**Pallet nailing machine: product brief**

**Who and why**
- Small pallet workshops still nail cross boards by hand gun. They want one operator to load skids while a machine places and nails the boards.

**The work**
- Three skids 1200 mm long, each a 22 mm board on three blocks, blocks down. Skids are 100, 145 and 100 mm wide.
- Pallets 800 and 1000 mm wide, 110 to 200 mm tall when finished.
- One cross board over each row of blocks: 22 mm thick, 78 to 145 mm wide, up to 1000 mm long.
- Ten nails a board: three, four and three over the skids. Loose nails up to 90 mm long, shanks 2.8 to 3.4 mm, heads 7 to 8 mm, up to 2 kN each. Heads end flush or up to 3 mm below the surface.

**Targets**
- Machine time of 30 s a pallet, without loading.
- Pallets up to 50 kg; a nail fill of 50 kg.
- Another pallet height set with hand tools within an hour.

**Site**
- Floor space 6 x 3 m, headroom 3.5 m, mass up to 4 t.
- Skids slid in by hand 750 to 950 mm above the floor.
- 400 V three-phase, 9.7 kW connected; air at 6 bar.
- Dry hall with sawdust and splinters.
- EN 60204-1 applies. The buyer's line supplies fence, light curtain and control cabinet.

**Business**
- 20 machines a year; build cost up to EUR 80,000.
- The maker is a special-machine builder with cutting, machining, forming, welding and painting. Outside suppliers cast, forge, mould, print, extrude, harden, grind and cut gears.

---

**1. What a row of nails asks for**

Ten nails at 2 kN make 20 kN on one line. A 100 mm skid takes three nails 33 mm apart. The load's centre lies 260 mm toward the far side, so with supports 1650 mm apart the far one carries 20 x (825 + 260)/1650 = 13.2 kN. Boards lie only over blocks, so the nails end in wood and need no clinching.

**2. One ram, not ten tools**

An air cylinder for each nail needs 2000 N / 0.6 N/mm² = 3330 mm², a 65 mm bore. That does not fit at 33 mm pitch. Two hydraulic cylinders could press the whole row, but need a power pack and levelling across 1.65 m. A crank keeps both ends together and always stops at the same depth, 2 mm below the board's top. It also suits the cost aim: one bought gearmotor and plain steel parts.

**3. The crank goes near the floor**

An overhead crank would carry 20 kN through the full portal height and take the nail feeder's place. Ours lies 280 mm above the floor and pulls the ram down by two rods outside the 25 mm side plates. The force closes through the short stretch of plate between the crank bearings and the anvil, whose axis is at 670 mm.

- Throw is 80 mm, stroke 160 mm. With all 20 kN at mid-stroke and 0.9 kN from the chuck beam's springs, torque is 20.9 x 0.08 = 1.67 kNm. The 7.5 kW drive gives 1.18 kNm rated and 1.77 kNm peak; a coupling slips at 1.8 kNm.
- The 70 mm shaft carries the far rod about 122 mm beyond its bearing: 13.2 kN x 122 mm / 33,700 mm³ = 48 MPa in bending. That rod's torque, 1.06 kNm / 67,300 mm³, adds 16 MPa of shear.
- The anvil is a 100 x 300 x 10 tube. Even with 20 kN at the centre of its 1690 mm length, 8.45 kNm / 487,000 mm³ gives 17 MPa.

**4. Changing height without changing the stroke**

Both rods pull on a yoke inside the hollow ram. Two Tr24 x 5 screws, linked by chain, set the ram against the yoke over 130 mm, or 26 turns. Finished pallets can be 97 to 227 mm tall. At the far screw's bore the yoke sees 13.2 kN x 122 mm, about 60 MPa in S355. Two longer crank-rod sets would do the same, but only in steps and with the drive apart.

**5. Holding loose nails straight**

A chuck beam lands on the board first, after 40 mm; the ram then overruns it by 120 mm. Each chuck is 30 mm thick, so neighbours fit at 33 mm. Two sprung jaws hold the nail in a 10.5 mm bore.

The 10 mm drivers have about 188 mm free when a 90 mm nail starts. Even as a pinned column one buckles only at pi² x 210,000 x 491 / 188² = 29 kN. Disc springs preloaded to about 2.4 kN let a driver give way 7 mm over a knot. That nail's head can then stand up to 5 mm proud; how it is found and driven home has to be settled before release.

**6. Sorting nails from one hopper**

A second hopper would double the drives, so one feeds all ten tracks. A crank rocks it to 35 degrees; the tracks slope at 33, and dry nails slide from about 25. The picker takes one nail a track each stroke, and tubes lead it to the chuck. Ten sensors check the tracks.

**7. Moving skids and laying boards**

Three folding dogs on a chain-drawn sled push the skids. A skid slid in from the infeed folds its dog, which rises again behind it. A belt under the lanes could not index three separate skids to one line.

Dropping boards onto the skids would let them bounce. Instead a pusher carries the lowest board down a 10 degree ramp; its tines pass between the skids and lay the board against two stops. The 28 mm gate passes one 22 mm board but not two. The magazine has its own 130 mm height screw.

**8. What each drive has in hand**

- Feed: a 50 kg pallet at friction 0.5 plus the sled needs under 0.4 kN. The drive gives 185 Nm / 0.076 m = 2.4 kN; the rest is for skids that bind.
- Hopper: nails and hopper make about 230 Nm at the pivot, or about 130 Nm at the crank. The drive gives 180 Nm.
- Picker: 7 Nm at 10 mm throw gives 700 N for a thin plate and ten nails.
- Outfeed drum: 12 Nm / 0.04 m = 300 N, against 245 N to slide a pallet.
- Air at 6 bar, less friction: 430 N from each hold-down, 680 N from side clamp and pusher.

**9. Making twenty a year**

Patterns and dies do not pay at this number. Frames are sawn tube and bar with laser- or plasma-cut plate, welded and painted; tubes also keep the mass down.

- Rod heads and chucks: milled. Crank pins, bushes and cartridges: turned.
- Wear plate, tracks and picker: 450 HB steel. Drivers and jaws: hardened O1.
- Ram guide bars: C45, ground. Bronze strips on the ram are shimmed to 0.1 mm play after welding, so the weldment need not be machined.
- Funnels: printed in PA12. Their tapered walls would need a mould for only 200 a year.
- Bought: gearmotors, sealed bearings, chains, lead screws, ISO 15552 cylinders, drum motor, belt, sensors and valves.

**10. Cables, hoses and stopping**

Motor cables run to sockets on a terminal box at the near column; most sensor leads gather in two junction boxes. Nail tubes are flexible and follow the chuck beam. Leads to the magazine hang in a slack loop. Any stop button cuts the drives, closes the brakes and vents the air.

**11. Order of assembly and service**

1. Weld and paint the frames, with fits masked.
2. Stand the near column; bolt on anvil and ties. The anvil alone would tip it, so the column is first bolted down, and trestles carry anvil and crankshaft until the far column is on, and the ram until both rods hold it. The trestles are the workshop's own, rated 500 kg a pair; the heaviest load, the ram with its chuck beam, weighs about 380 kg.
3. Bring in crankshaft and finished ram, then close with the far column and dowel the anvil.
4. Fit cranks, rods and covers.
5. Bolt on the bed, then board stops, clamp frame, lanes and guide frame.
6. Add magazine and outfeed belt, then lift on the feeder.
7. Put the ram's prop in its sleeve, connect, and cycle empty.

Chucks and drivers slide along their bars for another pattern. Hands then reach under a ram that only the motor's brake would hold up; with chuck beam and rods it weighs about 420 kg, or 4.1 kN. So a screw prop for 10 kN is first stood under it, on the wear plate between the near and middle lanes. With the crank at the top, the gap up to the driver bars is 668 to 798 mm, depending on the pallet's height; the prop spans 660 to 810 mm. Its place is a sleeve on the near magazine post, where a switch keeps all drives off while the prop is out. Guides are greased through nipples.

**12. Check against the brief**

The model below does not yet show the filling platforms. It is not to be released until they are settled.

- Pallet widths, heights and boards: met. The height screws cover 97 to 227 mm, against 110 to 200 mm asked. The outer lanes move inward 100 mm each for 800 mm pallets; board stops and magazine adjust from 78 to 145 mm.
- Nail sizes: 4 mm track slots and 10.5 mm chuck bores suit them; feeding is to be tested.
- Ten nails at 2 kN: met by the sums above. Head depth, set at 2 mm: to be tested in wood.
- 30 s: to be tested. Feed and return 9 s, pusher 6.5, strokes 3, hold-downs 2, outfeed 3: about 24 s.
- 50 kg pallet: the drive suffices; feeding to be tested.
- 50 kg of nails: missed so far. The hopper's drive suffices, but nails go in over the hopper's front rim, 2.7 m up, and boards above 2 m, so filling needs platforms with stairs and guard rails; their reach and room have to be worked out.
- Height change within an hour: to be tested.
- Space: open until the platforms are placed; without them met, at about 5.1 x 2.7 m with the clamp fully closed and 3.1 m with the hopper tipped, against 6 x 3 m and 3.5 m.
- Mass: estimated at 3.3 t, to be weighed.
- Loading height: met, 840 mm against 750 to 950 mm.
- One operator loading during nailing: not shown. The sled waits at the infeed end while skids are slid in; whether it can return beneath new ones, and where the buyer's light curtain must then stand, has to be worked out.
- Supply: met. Motor ratings total 9.5 kW, with controls 9.7 kW at 400 V; cylinders work at 6 bar.
- Sawdust: sealed bearings and an open tray floor should cope; to be tested.
- EN 60204-1: to be tested.
- 20 a year: met by processes that need drilling jigs but no moulds or dies.
- Cost: not costed. The crank, single hopper and welded stock serve it.

Trade-offs: the pusher would strike the last nailed board at gaps under about 121 mm, and nothing backs the skids between blocks. Full decks are therefore not this machine's work. The far skid has no hold-down; whether it stays put is to be tested.

design.py (build123d, millimetres) builds the pieces and their assembly, and ends with product, the parts list, where each made piece names the folder of its shop programs. Its other words: bodies: what moves as one, the first standing still; joins: how the copies of a body hold; joints: a tree, each at 0 in the pose drawn; stops: copies that meet at the end of a range; loops: pins that close a linkage; couples: gears, screws, belts and cables; followers: pushed along until they touch; springs: their two ends; cables: drawn only; order: each copy with the way it comes from, and how far; show: about six seconds of the product at work; along: threaded on before the wire is fixed; yearly: how many are made in a year; spec: the ratings, loads, sizes and flows of such a product; drives: what moves each axis; tools: tool points with their payload; unit: two parts of one bought reducer or screw. Part 1 of 7:

FILE: design.py
"""Portal nailing machine for wooden pallets. x runs across the portal, y along the bed; the nail line is y = 0."""

from functools import cache
from math import atan2, cos, degrees, hypot, pi, radians, sin, tan

from build123d import *


SIDES = (-1, 1)
PITCH = {4: 0.7, 5: 0.8, 6: 1, 8: 1.25, 10: 1.5, 12: 1.75, 16: 2, 18: 1, 20: 2.5}  # ISO coarse; M18 x 1 for sensors
CLEAR = {4: 4.5, 5: 5.5, 6: 6.6, 8: 9, 10: 11, 12: 13.5, 16: 17.5, 20: 22}
SUNK_HEAD = 2.24  # ISO 10642
HEX_HEAD = {6: (10, 4), 8: (13, 5.3), 10: (16, 6.4), 12: (18, 7.5), 16: (24, 10), 20: (30, 12.5)}
SOCKET = {4: 3, 5: 4, 6: 5, 8: 6, 10: 8, 12: 10, 16: 14}
WASHER = {10: (10.5, 20, 2), 12: (13, 24, 2.5)}  # ISO 7089
PRESS, LEAD_IN, RELIEF = 0.04, 0.5, 3
EDGE_BREAK = 0.5  # ground on the long cut edges that a hand meets
# Small pieces are tumbled; the other cut edges and sawn ends are deburred by hand before painting, and drawn square

# Work and lanes
BED = 840
LANES, SKID_WIDTHS = (-190, 260, 710), (100, 145, 100)
NARROW = 100  # by which each outer lane is set inward for a pallet 800 wide
MIDDLE = LANES[1]
LANE_SEATS = (LANES[0], LANES[0] + NARROW, MIDDLE, LANES[2] - NARROW, LANES[2])
SKID_LENGTH, SKID_TAIL, BLOCK_LENGTH, BLOCK_HEIGHT, BOARD = 1200, -2530, 145, 78, 22
SKID_TOP = BED + BLOCK_HEIGHT + BOARD
WORK_TOP = SKID_TOP + BOARD  # with the deck board on; nails to 90 long, shanks 2.8 to 3.4, heads 7 to 8
DECK_BOARD, BOARD_WIDTHS = (1000, 100), (78, 145)  # as set, and the widths that stops and magazine can be set to

# Portal
INNER, SIDE_T, SOLE_T, END_T = 865, 25, 20, 20
OUTER = INNER + SIDE_T
COLUMN_FRONT, COLUMN_REAR, COLUMN_TOP, SHOULDER = -510, 250, 2360, 1890
NECK_FRONT, NECK_REAR, GUIDE_TOP = -285, -60, 2000
LIFTING_EYE, LIFTING_D = (-245, 2170), 105
YOKE_WINDOW = (0, 1700, 64, 300)
SOLE, SOLE_Y, ANCHORS = (240, 840), -130, (170, 700)
RIB_W, RIB_T, RIB_DROP = 105, 12, 100
ANVIL, ANVIL_END, WEAR = (100, 300, 10), (200, 320, 20), (1500, 100, 20)
ANVIL_Z = BED - WEAR[2] - ANVIL[1] / 2
ANVIL_HALF = INNER - ANVIL_END[2]
ANVIL_BOLTS = [(s * 75, z) for s in SIDES for z in (-110, 110)]
DOWEL, ANVIL_DOWELS = 14, [(s * 75, 0) for s in SIDES]
WEAR_SCREWS = (-650, -400, 35, 485)
LEDGE, LEDGE_SLOTS = (1050, 60, 12), ((-245, -25), (170, 215), (305, 350), (545, 768))
GUIDE_BAR, GUIDE_BOLTS, GREASE_WAYS, GREASE_D = (40, 40, 1070), [55 + 240 * k for k in range(5)], (130, 810), 3  # guide the ram and, below it, the chuck beam
GUIDE_FOOT = GUIDE_TOP - GUIDE_BAR[2]
HEAD_BOLTS = [(-130, 2290), (-230, 2290)]
TIE, TIE_AT = 40, (-470, 1600)
BASE_TIE_AT, BASE_END, BASE_BOLTS = (-415, 100), (170, 100), [(-65, 0), (65, 0)]
REAR_BEAM, REAR_BEAM_AT, REAR_END, REAR_BOLTS = (80, 160, 4), (210, 1700), (80, 300), [(0, -120), (0, 120)]
GUSSET = (200, 70, 8)
STOP_BLOCK, STOP_Z, STOP_X, STOP_Y, STOP_BOLTS, STOP_SCREW_L, STOP_LUG = (70, 40, 75), 900, 803, 75, (-23, 23), 220, (34, 35, 20)
COVER_HALF, COVER_DEPTH, COVER_FLANGE, COVER_FOOT, COVER_TOP, SHEET = 153, 88, 25, 40, 1988, 2
COVER_SCREWS = [(s * 168, z) for s in SIDES for z in (150, 900, 1945)]
COVER_HOLE = 7  # ISO 273 coarse for M6
COVER_LID, COVER_LID_SCREWS = (3, 45), [(s * 100, COVER_TOP - 28) for s in SIDES]
GREASE_BLOCK, GREASE_BLOCK_AT, GREASE_BLOCK_SCREWS = (50, 60, 25), (-335, 1710), (-16, 16)
LEG, LEG_FOOT, FOOT_T = (80, 80, 4), 72, 20
BAR60, BAR40 = (60, 60, 4), (40, 40, 3)

# Ram drive
CRANK_Z, THROW, ROD_LENGTH = 280, 80, 1420
SHAFT_D, SHAFT_HALF, CROSS_PIN, CROSS_PIN_X, SHRINK_DISC = 70, 927, (16, 120), 906, (90, 155, 39)
CRANK_X, CRANK_HUB, CRANK_BOSS, CRANK_NOSE, HUB_L, WEB_T = 869, 120, 116, 90, 24, 35
PIN_SEAT, PIN_COLLAR, ROLLER, RACE_R = 45, (48, 5), (40, 80, 28), 34  # sealed spherical roller bearing BS2-2208-2RS
ROD_X = CRANK_X + HUB_L + WEB_T + PIN_COLLAR[1]
ROD_EYE, ROD_NECK, ROD_W, ROD_T, RETAINER_T = 120, 130, 60, 30, 5  # the heads are bored apart and welded on
MAIN_BEARING = (70, 193, 152, 22, 75, 16)  # UCF214: bore, flange, bolts, flange thickness, length, bolt
GEAR_X, GEAR_W, GEAR_BOX, LOCK_COLLAR = -680, 300, (-200, 300, 200), 20
SLIP_COUPLING, RAM_MOTOR = (250, 100), (260, 560)
ARM_BOLTS, ARM_EYE, ARM_T, LUG_T = [(-150, -100), (-150, 0), (-150, 100)], (BASE_TIE_AT[0], -90), 12, 20
TOP_SWITCH = (0, CRANK_Z + 114)

# Ram
RAM_HALF, RAM_Z, RAM_H, HORN_H, HORN = 860, 1550, 310, 410, (600, 730)
RAM_GAP, RAM_WEB, RAM_SOLE = 60, 15, 40
RAM_FACE = RAM_GAP / 2 + RAM_WEB
STRIP, STRIP_X, STRIP_SCREWS, SLIDE_PLAY = (40, 8, 400), 844, (40, 200, 360), 0.2
STRIP_SHIM, GUIDE_PLAY = 1, 0.1  # each strip is shimmed to its play after welding
STRIP_RISE, GUIDE_GRIND = 5, 0.3
GUIDE_Y = RAM_FACE + STRIP_SHIM + STRIP[1] + GUIDE_PLAY + GUIDE_BAR[0] / 2 - GUIDE_GRIND
DRIVER_BAR, DRIVER_BAR_HALF, BAR_BOLTS, BAR_BOLT_Z = (45, 70, 7), 755, (-720, -360, 0, 360, 720), 28  # bright sharp-edged angles, which form a T-slot DIN 650 14
PACKER, PACKER_Y = (25, 10), 24.5  # leave room for the bolts' heads and pass the drivers' thrust to the ram
CAP_T, CAP_SCREWS = 12, [(x, s * 37.5) for x in (745, 785) for s in SIDES]
LID, LID_SCREWS = (1190, 90, 5), [(x, s * 37.5) for x in (-450, 450) for s in SIDES]
YOKE, YOKE_HALF, TRUNNION_ROOT = (50, 100), 880, 45
YOKE_Z = CRANK_Z + THROW + ROD_LENGTH
JACK_X, JACK_LEAD, JACK_Z, JACK_NUT, HEIGHT_RANGE = 825, 5, 1565, (36, 48), (-25, 105)  # Tr24 x 5
JACK_JOURNAL, THRUST_T, PAD_X, PAD_STEM, PAD_PLAY = 16, 3, 770, 14, 0.4
KEEPER, KEEPER_SCREWS, SHIM_T = (86, 48, 5), (-31, 31), 2
SMALL_CHAIN = (9.525, 15, 6.35, 5.2, 8.2, 12)  # 06B-1: pitch, teeth, roller, tooth width, plate height, width
JACK_SPROCKET_Z = RAM_Z + RAM_SOLE + THRUST_T

# Drivers and chucks
CHUCK_PITCH, NAIL_FORCE = 33, 2000
CHUCKS = [x + (k - (n - 1) / 2) * CHUCK_PITCH for x, n in zip(LANES, (3, 4, 3)) for k in range(n)]
FRONT_FED = (0, 6)
CHUCK_FALL, SINK, OVERRUN, STOP_SPARE = 40, 2, 150, 5
NOSE = WORK_TOP + CHUCK_FALL
DRIVER_D, DRIVER_TIP, DRIVER_SEAT = 10, WORK_TOP - SINK + 2 * THROW, 10
CARTRIDGE, CARTRIDGE_BORE, CARTRIDGE_FLOOR, CARTRIDGE_THREAD = (32, 135), 25.5, 8, (27, 1.5, 12)
HEAD_FLANGE, T_HEAD, PISTON = 20, (22, 8), (25.3, 20)
STACK, STACK_PIN, GIVE = (25, 12.2, 3, 28, 95), 12, 7  # 28 nested pairs of discs; the pin guides them and stops them at 0.75 of their travel
TOMMY = 4.2  # for a pin spanner, DIN 1810 B
CARTRIDGE_Z = RAM_Z - PACKER[1] - DRIVER_BAR[2] - HEAD_FLANGE - CARTRIDGE[1]
PISTON_Z = CARTRIDGE_Z + CARTRIDGE_FLOOR
CHUCK_T, CHUCK_HALF, CHUCK_H, CHUCK_BORE = 30, 32, 160, 10.5  # the bore is wider than the inlet, which so ends without a ledge
CHUCK_SEAT, SEAT_LOW, SEAT_HIGH, SEAT_R = 28, 45, 145, 7
CHUCK_BOLT_Z = (SEAT_LOW + SEAT_HIGH) / 2
INLET_D, INLET_ANGLE, INLET_Z, INLET_LENGTH, SPIGOT_SEAT = 10.2, 13, 80, 102, (14, 10)
SIGHT_D, SIGHT_AT = 5.5, (CHUCK_BORE / 2, 126)  # blunts the edge between inlet and bore
SPIGOT_LENGTH, TUBE_Y, TUBE_BOW = 25, 115, 120
NEAR_TUBE_BOW = 180  # the near lane lies right under its funnels, so all the slack of its tubes is in the bow
JAW_BLANK, JAW_T, JAW_SLOT, JAW_PIVOT, JAW_PIN = 8, 7.7, (8, 42), (14, 32), 5
JAW = [(0.3, 3), (10, 3), (21, 24), (28, 32), (28, 38), (19, 38, 6), (10, 42), (7.5, 42), (5.5, 30), (0.3, 8)]
JAW_GROOVE, JAW_OPEN = (2.5, 0.6), 14
JAW_SPRING, JAW_WINDING, JAW_SPRING_AT, JAW_POCKET = (0.7, 6, 16), (9, 20), (23, 38), 6.5  # winding: active coils, free length
CHUCK_BAR, CHUCK_BAR_HALF, CHUCK_SLOT, SPACERS = (30, 45), 820, 10, (-785, -450, 35, 485, 785)
BEAM_SLIDE, BEAM_STRIP_SCREWS = (RAM_HALF - CHUCK_BAR_HALF, 2 * RAM_FACE, 140), (25, 115)
BEAM_Y, BEAM_TOP = CHUCK_SEAT + CHUCK_BAR[0] / 2, NOSE + SEAT_HIGH
BEAM_ROWS = (NOSE + SEAT_LOW + CHUCK_BAR[1] / 2, BEAM_TOP - CHUCK_BAR[1] / 2)
STRAP, STRAP_X, STRAP_STUDS, STRAP_SLOT = (60, 12), 520, (1640, 1740), 20.4  # the far strap hangs inside the far lane's chucks at every pallet width
STRAP_Y = CHUCK_SEAT + CHUCK_BAR[0]
BEAM_BUFFER, BUFFER_SEAT, EAR_REACH, EAR_Z = (50, 20), (55, 55, 25), 70, 1770
STRAP_BUSH = (40, 12.7, 20, 12.6)
SPRING_X, SPRING_LUG, SPRING_POST, SPRING_PEG = 795, (70, 93, 12), (42, 200), 20
SPRING_Z = BEAM_TOP + SPRING_LUG[2]
BEAM_SPRING, BEAM_WINDING = (7, 60, RAM_Z - SPRING_Z), (28, 430)

# Top beam and nail feeder
TOP_BEAM, TOP_BEAM_Y, PAD = (100, 100, 5), -110, (130, 245, 20)
TOP_BEAM_LOW = COLUMN_TOP + PAD[2]
TOP_BEAM_HIGH = TOP_BEAM_LOW + TOP_BEAM[1]
EAR = (170, 110)
PIVOT, TRACK_SLOPE, HOPPER_TILT = (-170, 2660), 33, 6  # dry nails slide from 25 degrees on
TRACKS, TRACK_PITCH, TRACK_SLOT, TRACK_T, TRACK_START, TRACK_END = 10, 45, 4, 6, 1.5, 235
TRACK_X = [(k - (TRACKS - 1) / 2) * TRACK_PITCH for k in range(TRACKS)]
STRIPS_X = [(k - TRACKS / 2) * TRACK_PITCH for k in range(TRACKS + 1)]
COMBS, COMB_H, COMB_NOTCH = (70, 140), 110, (14, 92)
CHEEK_X, PLATE = 276, 12
CHEEK = [(-160, TOP_BEAM_HIGH), (-205, 2630, 20), (-205, 2700, 25), (-90, 2700, 20), (95, 2640), (150, 2570), (150, 2390),
         (NECK_REAR, 2390), (NECK_REAR, TOP_BEAM_HIGH)]
LIP_Y, LIP_Z = PIVOT[0] + TRACK_END * cos(radians(TRACK_SLOPE)), PIVOT[1] - TRACK_END * sin(radians(TRACK_SLOPE))  # where the tracks end
# The picker carries on the tracks' plane. Its slot takes one nail, which leans on the gate, and brings it to a notch, where it slides into the window and drops
PICKER, PICKER_GAP, PICKER_ENDS, PICKER_THROW, PICKER_AXIS = (55, 3), 0.3, (-330, 375), 10, 360
PICKER_SLOT, PICKER_WINDOW, PICKER_BED, PICKER_NOTCH = (4.5, 4.2), (14, 28), (25, 8), 16
PICKER_U, PICKER_W = TRACK_END + PICKER_GAP + PICKER[0] / 2, -PICKER_GAP - PICKER[1] / 2
PICKER_GUIDE, PICKER_SCREWS = (104, 26, 4), [(-42, 0), (42, 0)]
GATE, GATE_NOTCH, GATE_BAR, GATE_SCREWS, GATE_SEAT = (60, 8), (12, 22), (25, 12), (-230, 0, 230), 46
GATE_Y, GATE_Z = LIP_Y + 6.2, LIP_Z - 3.8 + GATE[1]
SENSOR_BAR, SENSOR_AT, SENSOR_GAP = (36, 8), (170, 42), 25
PICKER_PLATE_W, PICKER_BOLTS, ECCENTRIC, ECCENTRIC_PIN = PICKER_W + 47, [(x, y) for x in (-26, 26) for y in (-26, 26)], (36, 31), 8
FUNNEL_MOUTH, FUNNEL_WALL, FUNNEL_WALLS, FUNNEL_TAPER, FUNNEL_SPOUT = (41, -63, 22), 1.8, 62, 90, (12, 15, 22)  # its walls enclose the nail's whole fall
FUNNEL_Y, FUNNEL_Z, FUNNEL_BAR, FUNNEL_TAB = LIP_Y + 8, LIP_Z - 98, (30, 8), 5
FUNNEL_SCREW_Y, FUNNEL_DROP = FUNNEL_MOUTH[2] + FUNNEL_WALL + FUNNEL_BAR[0] / 2, FUNNEL_TAPER + FUNNEL_SPOUT[2]
PICKER_COVER_SCREWS = (2470, 2540)
LAMP, LAMP_X, LAMP_AT, LAMP_ARM_T = (70, 80, 1000), -500, (215, 2260), 8
HOPPER_HALF, HOPPER_T, HOPPER_SIDE_T, HOPPER_FRONT, HOPPER_RIM, HOPPER_SLOTS = 257, 3, 4, -570, 115, 220
HOOD = [(-400, HOPPER_RIM), (-368, 185), (-85, 235), (-18, 207), (-18, 5)]
HOOD_LID, HOOD_WINDOW, HOOD_SCREWS = (200, 380), (150, 330), [(y, x) for y in (-88, 88) for x in (-175, 175)]
HOPPER_PIN, HOPPER_ARM_T, HOPPER_COMB = (-380, -60), 12, (-80, 5)
HOPPER_OUT = HOPPER_HALF + HOPPER_SIDE_T + HOPPER_ARM_T
BUSH = (16.1, 22, 28, 2.7)
DISC_AT, DISC_D, DISC_X, DISC_THROW, DISC_HUB, DISC_BORE = (-390, 2160), 390, -206, 170, (60, 50), 25  # tips the hopper to 35 degrees
HOPPER_GEAR_X, HOPPER_GEAR_W, HOPPER_GEAR_BOLTS = -130, 150, [(y, z) for y in (-65, 65) for z in (-65, 65)]
BRACKET_LAP, BRACKET_NOTCH_R = 90, 8  # the hopper bracket is notched round the top beam, and welded to its underside and its front
LINK_FOOT = (DISC_AT[0] + DISC_THROW, DISC_AT[1])
LINK_HEAD = (PIVOT[0] + HOPPER_PIN[0] * cos(radians(HOPPER_TILT)) - HOPPER_PIN[1] * sin(radians(HOPPER_TILT)),
             PIVOT[1] + HOPPER_PIN[0] * sin(radians(HOPPER_TILT)) + HOPPER_PIN[1] * cos(radians(HOPPER_TILT)))
LINK_LENGTH = hypot(LINK_HEAD[0] - LINK_FOOT[0], LINK_HEAD[1] - LINK_FOOT[1])
LINK_ANGLE = degrees(atan2(LINK_HEAD[1] - LINK_FOOT[1], LINK_HEAD[0] - LINK_FOOT[0]))
JUNCTION_X, JUNCTION_EARS, BLOW_X, BLOW_EARS, BLOW_HOLE = -575, 58, -735, 32, (110, 12)

# Bed and feed
BED_X, BED_LEG, BED_LEGS, BED_TOP, BED_RAIL_ENDS, LOW_RAIL_Z = 860, (80, 120, 4), (-1470, -2480), 995, (-1410, -2620), 490
BED_RAIL, CROSS_Y, CROSS_Z, INNER_LEG_X = (80, 80, 8), (*BED_LEGS, -3000), 560, 720
RUNWAY, RUNWAY_X, RUNWAY_Z, BED_END = (60, 60, 6), (MIDDLE - 250, MIDDLE + 250), 650, -3500
RUNWAY_FLANGE, RUNWAY_BOLTS = (140, 70), (-52, 52)
RUNWAY_START = -ANVIL[0] / 2 - PLATE
RUNWAY_LOW, RUNWAY_TOP, CROSS_TOP = RUNWAY_Z - RUNWAY[1] / 2, RUNWAY_Z + RUNWAY[1] / 2, CROSS_Z + LEG[1] / 2
WAY, WAY_GROOVE, WAY_STARTS, WAY_SCREWS = (40, 32, 1610), (15, 10, 13.5), (-120, -1732), (90, 480, 1130, 1520)
FEED_RANGE = (-70, 2495)  # the sled waits at the front end while the skids are loaded; at 0 the dogs meet them
FEED_Z, HEAD_Y, CHAINS_X = 555, -690, (MIDDLE - 150, MIDDLE + 150)
FEED_CHAIN, FEED_LINKS = (19.05, 25, 12.07, 11, 16, 22), 304  # 12B-1
TAIL_Y = HEAD_Y - (FEED_LINKS - FEED_CHAIN[1]) * FEED_CHAIN[0] / 2
CHAIN_GUIDE, CHAIN_GUIDE_ENDS = (30, 22, 3), (-790, -3110)  # its ridge carries the rollers of the pulling strand
FEED_SHAFT, HEAD_SHAFT_ENDS, TAIL_SHAFT_ENDS, KEY, KEY_SEAT, KEY_RISE = 30, (-655, 570), (-20, 540), (8, 7, 32), 4, 3.3
FEED_BEARING = (30, 108, 83, 13, 42, 10)  # UCF206
FEED_GEAR_X, FEED_GEAR_W, FEED_GEAR_BOLTS = -500, 130, [(y, z) for y in (-52, 52) for z in (-45, 45)]
TAKE_UP_GAP, TAKE_UP_RAIL, TAKE_UP_NOSE, TAKE_UP_WINDOW, TENSION_ROD = 90, (20, 220), (70, 56, 22), (60, 16, 37), (16, 140)  # UCT206, with 65 of travel
SLED, SLED_FRONT, SLED_Z, SLED_WINDOW = (478, 615), -2645, RUNWAY_TOP + WAY_GROOVE[1], (220, 420)
DOG_BEAM, DOG_BEAM_L, RISER = (60, 30), 1010, (400, 50, 15)
DOG_BEAM_Y, DOG_BEAM_Z = SLED_FRONT - DOG_BEAM[0] / 2, SLED_Z + PLATE + RISER[2] + DOG_BEAM[1] / 2
DOG_BOLTS, DOG_TOP, LUG_Y, BUFFER, BUFFERS_X = (885, 945), 980, -3220, (30, 30), (MIDDLE - 160, MIDDLE + 160)
BUFFER_POST = -ANVIL[0] / 2 - SLED_FRONT - FEED_RANGE[1] - BUFFER[1]
# Each dog is a pawl: a skid that is slid in folds it forward, below the lane, and a spring raises it again on its heel
DOG_FOOT, DOG_FOOT_BOLTS, DOG_RISE, DOG_HEEL, DOG_CHEEK_T, DOG_PIN, DOG_FOLD = (105, -85, 30), (-37.5, 37.5), 26, 52, 8, (16, 30), 90
DOG_FOOT_Z = DOG_BEAM_Z + DOG_BEAM[1] / 2
DOG_PIVOT_Z, DOG_FACE, DOG_FACE_Z = DOG_FOOT_Z + PLATE + DOG_RISE, (50, 50, 8), BED + 45
HOOK_PIN, HOOK_NECK, HOOKS, HOOK_X, HOOK_REACH = (6, 32), (4.5, 3), ((-181, 28), (-28, 28)), 16.5, 3.4
DOG_SPRING, DOG_WINDING = (2.2, 18, HOOKS[1][0] - HOOKS[0][0] + 2 * HOOK_REACH), (42, 126)  # pulls 50 N, and 130 N when the dog is folded
SADDLE, LINK_BOLT_Z = (56, 27, 20), 10
RAILS_X, SPARE_RAILS_X = (-410, -262, -70, 165, 355, 485, 638), (-262 + NARROW, -70 + NARROW, 638 - NARROW)
# Lane rails and infeed rails stand on feet that are bolted in slots
LANE_RAIL, RAIL_INSET, RAIL_FOOT = (30, 60, 3), 7, (40, 60)
LANE_RAILS_X = [x + s * (width / 2 - RAIL_INSET) for x, width in zip(LANES, SKID_WIDTHS) for s in SIDES]
FENCE, FENCE_ENDS, FENCE_FLARE, FENCE_PLAY = (6, 30), (-60, -1300), (45, 5), 2  # guides the skids' blocks from the cradles to the nail line
GRID_FLAT, GRID_ENDS, GRID_Y, GRID_SLOTS, GRID_SCREWS = (70, 12), (-450, 790), (-2905, -3440), ((-425, -25), (130, 215), (305, 485), (545, 768)), (-350, -10, 525)
GRID_Z, LEDGE_Y = BED - LANE_RAIL[1] - PLATE - GRID_FLAT[1], (ANVIL[0] + LEDGE[1]) / 2
BEARER, BEARER_Y, BAR50 = (16, 40), 22, (50, 50, 4)
BOARD_STOPS, BOARD_STOP, STOP_FOOT, STOP_POST_Y, STOP_POST_BOLTS = (MIDDLE - 135, MIDDLE + 135), (100, 240), BED + 10, -110, (870, 915)
SENSOR_TAB, BOARD_SENSOR_Y = (36, 70, 8), -28
INFEED, INFEED_START, INFEED_X = (50, 100, 6), -2720, (-390, -260, -50, 167, 402, 505)
HOME_SWITCH = (RUNWAY_X[0] - 90, DOG_BEAM_Y)

# Guide frame
FRAME_TUBE, FRAME_X, FRAME_ENDS = (60, 100, 4), 870, (-1150, -2630)
FRAME_TOP = BED_TOP + FRAME_TUBE[1]
FRAME_BOLTS, FRAME_BOLT_Z, HINGE_AT = (-2440, -2490), BED_TOP - LEG[1] / 2, (-1040, 1070)
FRAME_STRAP_Y, FRAME_STRAP_BOLTS = -1445, (FRAME_BOLT_Z, 855)
GUIDE, GUIDE_HALF, REAR_GUIDE_Y = (50, 100, 6), 915, -1310
GUIDE_END_T, UPRIGHT_HEAD = 8, (40, 60, 20)
HANGER_BAR, HANGER_ENDS, HANGER_Z = (50, 10), (-560, 760), 1150
CRADLE, CRADLE_Z, UPRIGHT, UPRIGHTS_Y = (40, 20, 2), 860, (40, 25), (-2660, -1340)
CRADLE_TOP = CRADLE_Z + CRADLE[1] / 2
RODS_Y, RODS_Z, CROSS_ROD, CROSS_ROD_END = (-1600, -2230), 1140, 30, 1290
RODS_MID, RODS_HALF = sum(RODS_Y) / 2, (RODS_Y[0] - RODS_Y[1]) / 2
ROD_PLATE, ROD_PLATE_X, ROD_BLOCK, BLOCK_SCREWS = (750, 85, 10), 880, (80, 80, 40), (-28, 28)
CROSS_ROD_START = -895  # rods, fingers and side clamp slide as one, and press each skid to its cradle rail
FINGER_REACH, FINGER, FINGER_HUB = 25, (50, 250, 10), (56, 50)
*FINGERS_X, CLAMP_X = (x + width / 2 + FINGER_REACH for x, width in zip(LANES, SKID_WIDTHS))
SHOE = (15, 30, 220)  # reaches a skid's end block and presses it low down
CLAMP_HUB, CLAMP_STROKE, CLAMP_RIB, ROD_BUSH = (56, 38), 350, (38, 8), CROSS_ROD + 6
BORE_32, BORE_40 = (32, 45, 32.5, 94, 12, 26, 10, 22, 30), (40, 54, 38, 105, 16, 30, 12, 24, 35)  # ISO 15552: bore, E, TG, L2, rod, WH, thread, AM, B
FITTING, ROD_PITCH = 14, 1.25
ROD_EXTENSION = ROD_PLATE_X + ROD_PLATE[2] - CLAMP_X - PLATE - BORE_40[5]

# Clamp frame
SIDE_BAR_T, CLAMP_LEG_Y, CLAMP_TOP, CLAMP_LOW = 12, -920, 1490, 1375
BARS_HALF = INNER - SIDE_BAR_T
CLAMP_LEG_X = BARS_HALF - LEG[0] / 2
CLAMP_BARS, CLAMP_BAR_Z, LOW_BARS = (-1270, -720, -190), 1455, (1330, 1265)
SIDE_BAR_BOLTS, BRACE_BOLTS = [(-300, 1430), (-440, 1430)], [(-460, 620), (-460, 540)]
HOLD_CLAMP, CLAMP_SCREWS, ARM_SCREWS = (55, 45, 75), (-42, 42), [(43, 20), (43, -20), (14, -42)]
HOLD_REACH, HOLD_DROP, HOLD_STROKE, SHELF, HOLD_ARM_T, HOLD_PAD = 200, 345, 160, (52, 64, 8), 10, (50, 32)  # the pads pass the tallest skid and reach the lowest
HOLD_DOWNS = [(x, y, way) for y, way in zip(CLAMP_BARS, (1, 1, -1)) for x in LANES[:2]]
VALVES_AT, VALVE_SCREWS = (-750, 660), (-112, 112)
AIR_UNIT_AT, AIR_UNIT_SCREWS = (-940, 940), (-35, 35)
BOX_AT, BOX, BOX_SCREWS = (260, 465), (140, 320, 80), [(220, 380), (220, 550)]
SOCKET_X, SOCKETS = -880, [(312, 325 + 34 * k) for k in range(9)] + [(274, z) for z in (325, 394, 440, 495, 540, 585)]
PLUG, POWER_PLUG, POWER_SOCKET, REAR_SOCKET_X, REAR_SOCKETS = 24, 40, 11, -930, [340 + 45 * k for k in range(5)]
BED_BOX_AT = (-600, 1432)
STOP_BOX, STOP_BOX_EARS, INFEED_STOP_X, LEG_STOP_Z, REAR_STOP_Z = (70, 70, 60), 45, 55, 700, 1400
EARTH_AT = (190, 260)
PANEL_ARM, PANEL, PANEL_SCREWS = 450, (200, 300, 450), (370, 420)
STOP_BUTTON = (PANEL[0] / 2, 0, -380)

# Board magazine
POST_X, POST_Y, STUB_Y, MAGAZINE_TOP = INNER - LEG[0] / 2, 1170, 640, 2050
REAR_RAILS_Z, REAR_RAIL_START, REAR_RAIL_BOLTS = (730, 1060), 130, (160, 220)
CHANNEL = (240, 80, 6)
CHANNEL_Z, STUB_FRONT = MAGAZINE_TOP - CHANNEL[0], STUB_Y - LEG[1] / 2
# Tray, pusher and chute are one carriage, which is set to the pallet's height like the ram. The pusher runs down a ramp that meets the skids' top at the nail line:
# its tines carry the lowest board between the skids and lay it on them, while the tray stays 40 above the pallet
RAMP, HORN_T, MAGAZINE_BOLTS, POST_SLEEVE = 10, 6, (1230, 1950), (22, 4)
HORN_SHIM = (13, 37, 3)  # the carriage goes in clear of posts and channels; a pack of shims on each bolt takes up the gap
HORN_X = INNER - LEG[0] - HORN_SHIM[2] - HORN_T
PUSHER, PUSHER_FACE, TINE, STEP_BAR, STEP_X, PUSHER_STROKE = (450, 710, 8), 470, (60, -145, 130), (40, 460, 15), 188, 450
PUSHER_NOSE, PUSHER_AXIS, PUSHER_WINDOW = 990, 32, (260, 260, 310)
GIB, GIB_GROOVE, GIB_X, GIB_SCREWS = (40, 27, 700), (15, 10, PUSHER[2] + 0.6), 236, (80, 350, 620)
TRAY_T, TRAY_HALF, TRAY_W, TRAY_TOP, TRAY_END = 5, 265, -PUSHER[2] - GIB_GROOVE[1], 70, 1190
LIFT_AT, LIFT_POST_TOP, LIFT_NUT, LIFT_TIP = (130, STUB_FRONT + BAR60[0] / 2), 1330, (50, 36), 1295  # Tr24 x 5
LIFT_COLLAR, LIFT_PIN, LIFT_PLAY = (24.05, 40, 16), (6, 40), 0.5  # DIN 705 B, pinned under the upper beam, so that the screw cannot climb out
TRAY_BEAMS = ((LIFT_AT[1] + (TRAY_TOP + BAR60[1]) * sin(radians(RAMP))) / cos(radians(RAMP)), PUSHER_NOSE + BAR60[0] / 2)
STACK_REAR, STACK_FRONT, STACK_HALF, STACK_GATE = 452, 344, DECK_BOARD[0] / 2 + 4, 28
CHUTE_KNEE, CHUTE_ANGLE, CHUTE_R, CHUTE_LENGTH, SLIDE, SLIDES_X, SLIDE_FOOT = 1700, 45, 300, 1300, (50, 8), (MIDDLE - 270, MIDDLE + 270), 1005
CHUTE_BARS, CHUTE_BAR_N, LOW_CHUTE_BAR = (620, 1180), -SLIDE[1] - CROSS_ROD / 2, (STACK_REAR + SLIDE[1] + CROSS_ROD / 2, 1260)
# The boards stand on edge on the chute; two guides hold them round the knee, where they turn flat, and end as the gate
STACK_GUIDE_N, STACK_GUIDE_R, STACK_GUIDE_S, STACK_FLARE = 126, 400, 520, (80, 20)
GUIDE_LUG, GUIDE_LUG_Z, GUIDE_LUG_S, LEVEL_SENSOR = (30, 30, 25), 1100, 260, (150, 50)
SENSOR_BOSS, SENSOR_WINDOW, SENSOR_SETBACK = (44, 24), 19, 16  # the level sensor stands back, so that the boards' ends lie beyond its blind zone
DIVIDERS_X, DIVIDER_T, COLLAR = (-755, -665, -570, -470, -360), 4, (44, 18)
DIVIDER = [(450, -70, 10), (1330, -70, 10), (1410, 60, 10), (1400, 150, 10), (450, 150, 10)]
SIDE_PANEL, SIDE_PANEL_SCREWS = (330, 1160, 1280, 1805), [(y, z) for y in (STUB_Y, 1148) for z in (1320, 1760)]
FRONT_PANEL, FRONT_PANEL_SCREWS = (-INNER, -260, 1750, 2070), (-740, -520, -300)
UPPER_BEAM_AT = (LIFT_AT[1], CHANNEL_Z - BAR60[1] / 2)
LIFT_PIN_Z = CHANNEL_Z - BAR60[1] - LIFT_PLAY - LIFT_COLLAR[2] / 2
# The ram's prop stands in a sleeve on the near post, where a switch sees it; the drives run only while it is there
RAM_PROP, PROP_AT = ((45, 610), (24, 30), (40, 20)), (-POST_X, POST_Y + (LEG[1] + RUNWAY[1]) / 2, 500)
PROP_SLEEVE_L, PROP_FLOOR_T, PROP_SWITCH_Z = 120, 6, 60

# Outfeed belt: it stands while the dogs push, and draws the nailed pallet off
DRUM_D, DRUM_L, DRUM_SHAFT, DRUMS_Y, BELT = 80, 1024, (17, 13.5, 12.5), (98, 1240), (1010, 3)
BELT_Z, BELT_Y = BED - BELT[1] - DRUM_D / 2, sum(DRUMS_Y) / 2
BELT_SIDE_T, BELT_HALF, BELT_NOSE, BELT_FOOT_Z, PAN, PANS = 8, DRUM_L / 2 + 3, 28, 728, (345, 38), 3
BELT_FEET_Y = (LEDGE_Y, POST_Y - (LEG[1] + LEDGE[1]) / 2)

UP, DOWN, FAR, NEAR, REAR, FRONT = (0, 0, 1), (0, 0, -1), (1, 0, 0), (-1, 0, 0), (0, 1, 0), (0, -1, 0)
ON_BASE = (Align.CENTER, Align.CENTER, Align.MIN)


# Features that many pieces share

def outline(*corners):
    """A sketch through corners (x, y), or (x, y, radius) where the corner is rounded."""
    points = [c[:2] for c in corners]
    if sum(a[0] * b[1] - a[1] * b[0] for a, b in zip(points, points[1:] + points[:1])) < 0:
        points.reverse()
    with BuildSketch() as sketch:
        Polygon(*points, align=None)
        for x, y, radius in (c for c in corners if len(c) == 3):
            fillet(sketch.vertices().sort_by_distance((x, y, 0))[0], radius)
    return sketch.sketch


def rectangle(x0, x1, y0, y1, radius=None):
    return outline(*[(x, y, radius) if radius else (x, y) for x, y in ((x0, y0), (x1, y0), (x1, y1), (x0, y1))])


def centred(width, height, radius=None):
    return rectangle(-width / 2, width / 2, -height / 2, height / 2, radius)


def hollow(width, height, wall):
    """Cold-formed hollow section, EN 10219."""
    with BuildSketch() as sketch:
        RectangleRounded(width, height, 2 * wall)
        RectangleRounded(width - 2 * wall, height - 2 * wall, wall, mode=Mode.SUBTRACT)
    return sketch.sketch


def angle(width, height, wall):
    return outline((0, 0), (width, 0), (width, wall), (wall, wall), (wall, height), (0, height))


def folded(path, thickness):
    """The section of a bent sheet along its middle line; the inside radius is one thickness."""
    with BuildSketch() as sketch:
        with BuildLine():
            FilletPolyline(*path, radius=1.5 * thickness)
        trace(line_width=thickness)
    return sketch.sketch


def bent_bar(path, thickness, width, radius):
    """A flat bar that is bent the easy way along the path."""
    with BuildPart() as bar:
        with BuildSketch():
            with BuildLine():
                FilletPolyline(*path, radius=radius)
            trace(line_width=thickness)
        extrude(amount=width / 2, both=True)
    return bar.part


def stepped(*steps, bore=0, edge=LEAD_IN, start=0):
    """Revolves steps (diameter, length) along z, with a chamfer on both ends."""
    rim, z = [], start
    for diameter, length in steps:
        rim += [(diameter / 2, z), (diameter / 2, z + length)]
        z += length
    (r0, _), (r1, _) = rim[0], rim[-1]
    rim = [(r0 - edge, start), (r0, start + edge), *rim[1:-1], (r1, z - edge), (r1 - edge, z)]
    revolve(Plane.XZ * outline((bore / 2, start), *rim, (bore / 2, z)), Axis.Z)


def holes(diameter, spots):
    with Locations(*spots):
        Hole(diameter / 2)


def bosses(diameter, spots, way, length, mode=Mode.ADD):
    with Locations(*[Plane(spot, z_dir=way) for spot in spots]):
        Cylinder(diameter / 2, length, align=ON_BASE, mode=mode)


def drill(diameter, spots, way, depth):
    bosses(diameter, spots, way, depth, Mode.SUBTRACT)


def counterdrill(diameter, spots, way, depth, mode=Mode.SUBTRACT):
    """A seat that ends in the drill's point."""
    half = outline((0, 0), (diameter / 2, 0), (diameter / 2, depth), (0, depth + diameter / 2 / tan(radians(59))))
    for spot in spots:
        revolve(Location(Plane(spot, z_dir=way)) * Rot(90, 0, 0) * half, Axis(spot, way), mode=mode)


def tap(size, spots, way, depth):
    """A blind thread; its core hole goes three pitches deeper."""
    drill(size, spots, way, depth)
    drill(round(size - PITCH[size], 1), spots, way, depth + 3 * PITCH[size])


def countersink(size, spots, way, depth):
    with Locations(*[Plane(spot, z_dir=-Vector(way)) for spot in spots]):
        CounterSinkHole(CLEAR[size] / 2, SUNK_HEAD * size / 2, depth, 90)


def cut(sketch, spots=((0, 0),), depth=100):
    for spot in spots:
        extrude(Pos(*spot) * sketch, depth, both=True, mode=Mode.SUBTRACT)


def block(x0, x1, y0, y1, z0, z1, radius=None, mode=Mode.ADD):
    extrude(Pos(0, 0, z0) * rectangle(x0, x1, y0, y1, radius), z1 - z0, mode=mode)


def break_edges(plate):
    """Chamfers a flat plate's outline on both faces."""
    faces = plate.faces().filter_by(Plane.XY).sort_by(Axis.Z)
    chamfer(faces[0].outer_wire().edges() + faces[-1].outer_wire().edges(), EDGE_BREAK)


def oblong(length, width, turn=0):
    with BuildSketch() as sketch:
        SlotOverall(length, width, rotation=turn)
    return sketch.sketch


def slots(width, spans):
    """Slots along x, each between the two places that its bolt can take."""
    for start, end in spans:
        cut(oblong(end - start + width, width), [((start + end) / 2, 0)])


def key_seats(diameter, width, depth, seats):
    """Closed key seats (middle, length) on the -y side of a shaft along z."""
    for z, length in seats:
        extrude(Plane((0, depth - diameter / 2, z), x_dir=UP, z_dir=FRONT) * oblong(length, width), depth, mode=Mode.SUBTRACT)


def keyed_bore(diameter):
    holes(diameter, [(0, 0)])
    cut(rectangle(-KEY[0] / 2, KEY[0] / 2, -diameter / 2 - KEY_RISE, 0), depth=400)  # DIN 6885


def square(pitch):
    return [(x * pitch / 2, y * pitch / 2) for x in SIDES for y in SIDES]


def shifted(spots, by):
    return [(x + by[0], y + by[1]) for x, y in spots]


def on_track(u, w):
    """(y, z) of the point u down the nail tracks and w above them."""
    slope = radians(TRACK_SLOPE)
    return PIVOT[0] + u * cos(slope) + w * sin(slope), PIVOT[1] - u * sin(slope) + w * cos(slope)


def on_chute(s, n):
    """(y, z) of the point s up the magazine's chute and n above it."""
    slope = radians(CHUTE_ANGLE)
    return STACK_REAR + s * cos(slope) - n * sin(slope), CHUTE_KNEE + s * sin(slope) + n * cos(slope)


def on_ramp(u, w=0):
    """(y, z) of the point u up the board pusher's ramp and w above it."""
    slope = radians(RAMP)
    return u * cos(slope) - w * sin(slope), SKID_TOP + u * sin(slope) + w * cos(slope)


def motor_body(diameter, length):
    """An IEC motor along z: flange, finned stator, fan cowl over the brake, and terminal box toward +y."""
    with BuildPart() as motor:
        stepped((diameter, 0.06 * length), (0.86 * diameter, 0.56 * length), (diameter, 0.38 * length), edge=diameter / 30)
        with BuildSketch(Plane.XY.offset(0.06 * length)):
            with PolarLocations(0.44 * diameter, 20):
                Rectangle(0.1 * diameter, diameter / 45)
        extrude(amount=0.56 * length)
        block(-0.3 * diameter, 0.3 * diameter, 0.3 * diameter, 0.78 * diameter, 0.1 * length, 0.5 * length, diameter / 20)
    return motor.part


# Portal

def make_side_plate():
    with BuildPart() as plate:
        extrude(outline((COLUMN_FRONT, SOLE_T), (COLUMN_REAR, SOLE_T), (COLUMN_REAR, SHOULDER, 20), (COVER_HALF + COVER_FLANGE, GUIDE_TOP, 10), (NECK_REAR, GUIDE_TOP, 15),
                        (NECK_REAR, COLUMN_TOP), (NECK_FRONT, COLUMN_TOP), (COLUMN_FRONT, SHOULDER, 40)), SIDE_T)
        break_edges(plate)
        holes(LIFTING_D, [LIFTING_EYE])
        cut(centred(*YOKE_WINDOW[2:], 15), [YOKE_WINDOW[:2]])
        holes(CRANK_HUB + 10, [(0, CRANK_Z)])
        holes(16, shifted(square(MAIN_BEARING[2]), (0, CRANK_Z)))
        holes(CLEAR[16], shifted(ANVIL_BOLTS, (0, ANVIL_Z)) + shifted(REAR_BOLTS, REAR_BEAM_AT) + HEAD_BOLTS)
        holes(DOWEL - 0.02, shifted(ANVIL_DOWELS, (0, ANVIL_Z)))
        holes(CLEAR[12], [(s * GUIDE_Y, GUIDE_FOOT + z) for s in SIDES for z in GUIDE_BOLTS] + shifted(BASE_BOLTS, BASE_TIE_AT) + [TIE_AT])
        holes(CLEAR[10], [(STOP_Y + y, STOP_Z) for y in STOP_BOLTS])
        holes(CLEAR[8], BOX_SCREWS)
        holes(12, SIDE_BAR_BOLTS + BRACE_BOLTS + [(y, z) for y in REAR_RAIL_BOLTS for z in REAR_RAILS_Z])
        holes(6, COVER_SCREWS)
        holes(8, [EARTH_AT])
        holes(5, [(GREASE_BLOCK_AT[0] + y, GREASE_BLOCK_AT[1]) for y in GREASE_BLOCK_SCREWS])
        holes(18, [TOP_SWITCH])
    return plate.part


def make_sole_plate():
    with BuildPart() as plate:
        extrude(centred(*SOLE, 15), SOLE_T)
        break_edges(plate)
        with GridLocations(*ANCHORS, 2, 2):
            Hole(CLEAR[16] / 2)  # M16 floor anchors
    return plate.part


def make_column_rib():
    with BuildPart() as rib:
        extrude(outline((0, SOLE_T), (0, SHOULDER - 10), (-RIB_W, SHOULDER - RIB_DROP, 10), (-RIB_W, SOLE_T)), RIB_T)
        break_edges(rib)
        holes(6, [(AIR_UNIT_AT[0] + OUTER + x, AIR_UNIT_AT[1] + 45) for x in AIR_UNIT_SCREWS])
    return rib.part


def make_anvil():
    with BuildPart() as anvil:
        extrude(hollow(*ANVIL), ANVIL_HALF, both=True)
        drill(10, [(0, ANVIL[1] / 2, x) for x in WEAR_SCREWS], FRONT, ANVIL[2])
        drill(10, [(-ANVIL[0] / 2, RUNWAY_Z - ANVIL_Z, x + b) for x in RUNWAY_X for b in RUNWAY_BOLTS], FAR, ANVIL[2])
    return anvil.part


def make_anvil_end():
    with BuildPart() as plate:
        extrude(centred(*ANVIL_END[:2]), ANVIL_END[2])
        holes(16, ANVIL_BOLTS)
        holes(DOWEL + 0.02, ANVIL_DOWELS)
    return plate.part


def make_anvil_ledge():
    with BuildPart() as ledge:
        extrude(centred(*LEDGE[:2]), LEDGE[2])
        slots(CLEAR[10], [(start - MIDDLE, end - MIDDLE) for start, end in LEDGE_SLOTS])
    return ledge.part


def make_wear_plate():
    with BuildPart() as plate:
        extrude(centred(*WEAR[:2]), WEAR[2])
        countersink(10, [(x, 0, WEAR[2]) for x in WEAR_SCREWS], DOWN, WEAR[2])
    return plate.part


def make_ram_guide():
    half = GUIDE_BAR[0] / 2
    with BuildPart() as bar:
        extrude(rectangle(GUIDE_GRIND - half, half, 0, GUIDE_BAR[2]), GUIDE_BAR[1] / 2, both=True)
        holes(12, [(0, z) for z in GUIDE_BOLTS])
        drill(GREASE_D, [(half, z, 0) for z in GREASE_WAYS], NEAR, GUIDE_BAR[0])
        tap(6, [(half, z, 0) for z in GREASE_WAYS], NEAR, 8)
    return bar.part


def make_tie_bar():
    with BuildPart() as bar:
        extrude(centred(TIE, TIE), INNER, both=True)
        for s in SIDES:
            tap(12, [(0, 0, s * INNER)], (0, 0, -s), 30)
    return bar.part


def make_base_tie():
    with BuildPart() as tube:
        extrude(hollow(*LEG), INNER - END_T, both=True)
    return tube.part


def make_base_tie_end():
    with BuildPart() as plate:
        extrude(centred(*BASE_END), END_T)
        holes(12, BASE_BOLTS)
    return plate.part


def make_torque_lug():
    foot = BASE_TIE_AT[1] + LEG[1] / 2 - CRANK_Z - ARM_EYE[1]
    with BuildPart() as lug:
        extrude(rectangle(-30, 30, foot, 35), LUG_T)
        holes(20, [(0, 0)])
    return lug.part


def make_rear_beam():
    with BuildPart() as tube:
        extrude(hollow(*REAR_BEAM), INNER - END_T, both=True)
    return tube.part


def make_rear_beam_end():
    with BuildPart() as plate:
        extrude(centred(*REAR_END), END_T)
        holes(16, REAR_BOLTS)
    return plate.part


def make_gusset():
    with BuildPart() as gusset:
        extrude(outline((0, 0), (0, GUSSET[1]), (-10, GUSSET[1]), (-GUSSET[0], 8), (-GUSSET[0], 0)), GUSSET[2] / 2, both=True)
    return gusset.part


def make_stop_block():
    with BuildPart() as stop:
        extrude(centred(*STOP_BLOCK[:2]), -STOP_BLOCK[2])
        tap(10, [(y, 0, 0) for y in STOP_BOLTS], DOWN, 24)
        drill(16, [(0, STOP_BLOCK[1] / 2, STOP_X - INNER)], FRONT, STOP_BLOCK[1])
    return stop.part


COVER_PATH = [(0, -COVER_HALF - COVER_FLANGE), (0, -COVER_HALF), (COVER_DEPTH, -COVER_HALF), (COVER_DEPTH, COVER_HALF), (0, COVER_HALF), (0, COVER_HALF + COVER_FLANGE)]


def make_side_cover():
    with BuildPart() as cover:
        extrude(folded(COVER_PATH, SHEET), COVER_TOP - COVER_FOOT, UP)
        rims = cover.edges().filter_by(Axis.Z).group_by(Axis.Y)
        chamfer([rims[k].sort_by(Axis.X)[-1] for k in (0, -1)], EDGE_BREAK)
        drill(COVER_HOLE, [(SHEET / 2, y, z - COVER_FOOT) for y, z in COVER_SCREWS], NEAR, SHEET)
        drill(CLEAR[5], [(COVER_DEPTH + SHEET / 2, y, z - COVER_FOOT) for y, z in COVER_LID_SCREWS], NEAR, SHEET)
    return cover.part


COVER_LID_X = COVER_DEPTH - (SHEET + COVER_LID[0]) / 2
COVER_LID_PATH = [(0, -COVER_LID[0] / 2), (COVER_LID_X, -COVER_LID[0] / 2), (COVER_LID_X, -COVER_LID[1])]


def make_cover_lid():
    with BuildPart() as lid:
        extrude(folded(COVER_LID_PATH, COVER_LID[0]), COVER_HALF - 1.5 * SHEET, both=True)
        drill(5, [(COVER_LID_X + COVER_LID[0] / 2, z - COVER_TOP, y) for y, z in COVER_LID_SCREWS], NEAR, COVER_LID[0])
    return lid.part


# Ram drive

def make_crankshaft():
    with BuildPart() as shaft:
        Cylinder(SHAFT_D / 2, 2 * SHAFT_HALF)  # ground to h6
        drill(CROSS_PIN[0] - 0.03, [(SHAFT_D / 2, 0, s * CROSS_PIN_X) for s in SIDES], NEAR, SHAFT_D)
    return shaft.part


def make_crank():
    lean = (CRANK_HUB - CRANK_NOSE) / 2 / THROW
    flank = [(d / 2 * (1 - lean ** 2) ** 0.5, y + d / 2 * lean) for d, y in ((CRANK_HUB, 0), (CRANK_NOSE, THROW))]
    with BuildPart() as crank:
        Cylinder(CRANK_BOSS / 2, HUB_L, align=ON_BASE)
        with BuildSketch(Plane.XY.offset(HUB_L)):
            with BuildLine():
                (x0, y0), (x1, y1) = flank
                ThreePointArc((-x0, y0), (0, -CRANK_HUB / 2), (x0, y0))
                Line((x0, y0), (x1, y1))
                ThreePointArc((x1, y1), (0, THROW + CRANK_NOSE / 2), (-x1, y1))
                Line((-x1, y1), (-x0, y0))
            make_face()
        extrude(amount=WEB_T)
        holes(SHAFT_D + 0.02, [(0, 0)])
        holes(PIN_SEAT, [(0, THROW)])
        drill(CROSS_PIN[0] - 0.03, [(CRANK_HUB / 2, 0, CROSS_PIN_X - CRANK_X)], NEAR, CRANK_HUB)
    return crank.part


def make_crank_pin():
    with BuildPart() as pin:
        stepped((PIN_SEAT + 0.06, WEB_T), (PIN_COLLAR[0] + 4, PIN_COLLAR[1]), (ROLLER[0] + 0.01, ROLLER[2] - 0.5), edge=1)
        tap(12, [(0, 0, WEB_T + PIN_COLLAR[1] + ROLLER[2] - 0.5)], DOWN, 24)
    return pin.part


def make_retainer():
    with BuildPart() as washer:
        Cylinder(PIN_COLLAR[0] / 2, RETAINER_T, align=ON_BASE)
        holes(CLEAR[12], [(0, 0)])
    return washer.part


def make_connecting_rod():
    with BuildPart() as rod:
        extrude(rectangle(-ROD_W / 2, ROD_W / 2, ROD_NECK, ROD_LENGTH - ROD_NECK), ROD_T)
    return rod.part

def make_rod_head():
    with BuildPart() as head:
        with BuildSketch() as blank:
            Rectangle(ROD_W, ROD_NECK, align=(Align.CENTER, Align.MIN))
            Circle(ROD_EYE / 2)
            fillet([v for v in blank.vertices() if 0 < v.Y < ROD_EYE / 2 and abs(v.X) < ROD_EYE / 3], ROD_W)
        extrude(amount=ROD_T)
        holes(ROLLER[1] - 8, [(0, 0)])
        drill(ROLLER[1] - PRESS, [(0, 0, ROD_T)], DOWN, ROLLER[2])
    return head.part


def make_torque_arm():
    y, z = ARM_EYE
    with BuildPart() as arm:
        extrude(outline((-115, 135, 15), (-185, 135, 15), (y - 40, z + 30, 20), (y - 40, z - 40, 20), (-115, -135, 15)), ARM_T)
        holes(CLEAR[16], ARM_BOLTS)
        holes(CLEAR[20], [ARM_EYE])
    return arm.part


# Ram

def make_ram_web():
    half = [(RAM_HALF, 0), (RAM_HALF, HORN_H), (HORN[1], HORN_H), (HORN[0], RAM_H, 10)]
    with BuildPart() as web:
        extrude(outline(*half, *[(-c[0], *c[1:]) for c in reversed(half)]), RAM_WEB)
        holes(12, [(x, BAR_BOLT_Z) for x in BAR_BOLTS] + [(s * STRAP_X, z - RAM_Z) for s in SIDES for z in STRAP_STUDS])
        holes(6, [(s * STRIP_X, STRIP_RISE + z) for s in SIDES for z in STRIP_SCREWS])
        tap(8, [(s * x, HORN_H, RAM_WEB / 2) for s in SIDES for x, _ in CAP_SCREWS[::2]], FRONT, 16)
        tap(6, [(x, RAM_H, RAM_WEB / 2) for x, _ in LID_SCREWS[::2]], FRONT, 14)
    return web.part


def make_ram_sole():
    with BuildPart() as bar:
        extrude(centred(2 * RAM_HALF, RAM_GAP), RAM_SOLE)
        holes(JACK_JOURNAL + 0.5, [(s * JACK_X, 0) for s in SIDES])
        tap(10, [(s * SPRING_X, 0, 0) for s in SIDES], UP, 20)
    return bar.part


def make_ram_cap():
    with BuildPart() as cap:
        extrude(rectangle(HORN[1] - JACK_X, RAM_HALF - JACK_X, -RAM_FACE, RAM_FACE, 2), CAP_T)
        holes(JACK_JOURNAL + 0.5, [(0, 0)])
        holes(CLEAR[8], shifted(CAP_SCREWS, (-JACK_X, 0)))
    return cap.part


def make_ram_lid():
    with BuildPart() as lid:
        extrude(centred(*LID[:2], 2), LID[2])
        holes(CLEAR[6], LID_SCREWS)
    return lid.part


def bronze_strip(length, screws):
    with BuildPart() as strip:
        extrude(rectangle(-STRIP[0] / 2, STRIP[0] / 2, 0, length), STRIP[1])
        countersink(6, [(0, z, STRIP[1]) for z in screws], DOWN, STRIP[1])
    return strip.part


def make_guide_strip():
    return bronze_strip(STRIP[2], STRIP_SCREWS)


def make_beam_strip():
    return bronze_strip(BEAM_SLIDE[2], BEAM_STRIP_SCREWS)


def make_yoke():
    jacks = [(0, -YOKE[1] / 2, s * JACK_X) for s in SIDES]
    with BuildPart() as yoke:
        extrude(centred(*YOKE), YOKE_HALF, both=True)
        drill(25, jacks, REAR, YOKE[1])
        counterdrill(JACK_NUT[0], jacks, REAR, JACK_NUT[1])
        drill(6, [(YOKE[0] / 2, (JACK_NUT[1] - YOKE[1]) / 2, s * JACK_X) for s in SIDES], NEAR, 10)
        tap(8, [(x, y, z + k) for x, y, z in jacks for k in KEEPER_SCREWS], REAR, 14)
        drill(PAD_STEM, [(YOKE[0] / 2, 0, s * PAD_X) for s in SIDES], NEAR, YOKE[0])
    return yoke.part


def make_nut_keeper():
    with BuildPart() as plate:
        extrude(centred(*KEEPER[:2], 5), -KEEPER[2])
        holes(26, [(0, 0)])
        holes(CLEAR[8], [(x, 0) for x in KEEPER_SCREWS])
    return plate.part


def make_trunnion():
    """The journal is solid with a root of the yoke's own section, which is butt welded through."""
    collar, journal = ROD_X - YOKE_HALF - TRUNNION_ROOT, ROLLER[2] - 0.5
    with BuildPart() as pin:
        extrude(centred(*YOKE), TRUNNION_ROOT)
        bosses(PIN_COLLAR[0], [(0, 0, TRUNNION_ROOT)], UP, collar)
        bosses(ROLLER[0] + 0.01, [(0, 0, TRUNNION_ROOT + collar)], UP, journal)
        chamfer(pin.edges().sort_by(Axis.Z)[-1], 1)
        tap(12, [(0, 0, TRUNNION_ROOT + collar + journal)], DOWN, 24)
    return pin.part


def make_yoke_pad():
    with BuildPart() as pad:
        stepped((PAD_STEM + 2 * PRESS, 12), (40, (RAM_GAP - YOKE[0]) / 2 - PAD_PLAY), start=-12)
    return pad.part


def make_thrust_washer():
    with BuildPart() as washer:
        Cylinder(19, THRUST_T, align=ON_BASE)
        holes(JACK_JOURNAL + 0.5, [(0, 0)])
    return washer.part


def make_driver_bar():
    width, height, wall = DRIVER_BAR
    with BuildPart() as bar:
        extrude(angle(width, height, wall), DRIVER_BAR_HALF, both=True)
        drill(CLEAR[12], [(0, wall + PACKER[1] + BAR_BOLT_Z, x) for x in BAR_BOLTS], FAR, wall)
    return bar.part


def make_bar_packer():
    with BuildPart() as bar:
        extrude(centred(*PACKER), DRIVER_BAR_HALF, both=True)
    return bar.part


# Drivers and chucks

def make_driver():
    with BuildPart() as rod:
        Cylinder(DRIVER_D / 2, PISTON_Z + DRIVER_SEAT - DRIVER_TIP, align=ON_BASE)
    return rod.part


def make_driver_piston():
    with BuildPart() as piston:
        stepped(PISTON)
        drill(DRIVER_D - 0.03, [(0, 0, 0)], UP, DRIVER_SEAT)
        drill(DRIVER_D - 0.3, [(0, 0, 0)], UP, DRIVER_SEAT + 1)
    return piston.part


def make_stack_pin():
    with BuildPart() as pin:
        Cylinder(STACK_PIN / 2, STACK[4] - GIVE, align=ON_BASE)
    return pin.part


def make_cartridge():
    with BuildPart() as cup:
        stepped(CARTRIDGE, bore=DRIVER_D + 0.2)
        drill(CARTRIDGE_BORE, [(0, 0, CARTRIDGE[1])], DOWN, CARTRIDGE[1] - CARTRIDGE_FLOOR)
        drill(CARTRIDGE_THREAD[0], [(0, 0, CARTRIDGE[1])], DOWN, CARTRIDGE_THREAD[2] + 3)
        drill(TOMMY, [(0, -CARTRIDGE[0] / 2, CARTRIDGE_FLOOR / 2)], REAR, 6)
    return cup.part


def make_cartridge_head():
    size, _, length = CARTRIDGE_THREAD
    with BuildPart() as head:
        stepped((size, length - RELIEF), (size - 2.4, RELIEF), (CARTRIDGE[0], HEAD_FLANGE), edge=1, start=-length)
        tap(12, [(0, 0, HEAD_FLANGE)], DOWN, 19)
        drill(TOMMY, [(0, -CARTRIDGE[0] / 2, HEAD_FLANGE / 2)], REAR, 6)
    return head.part
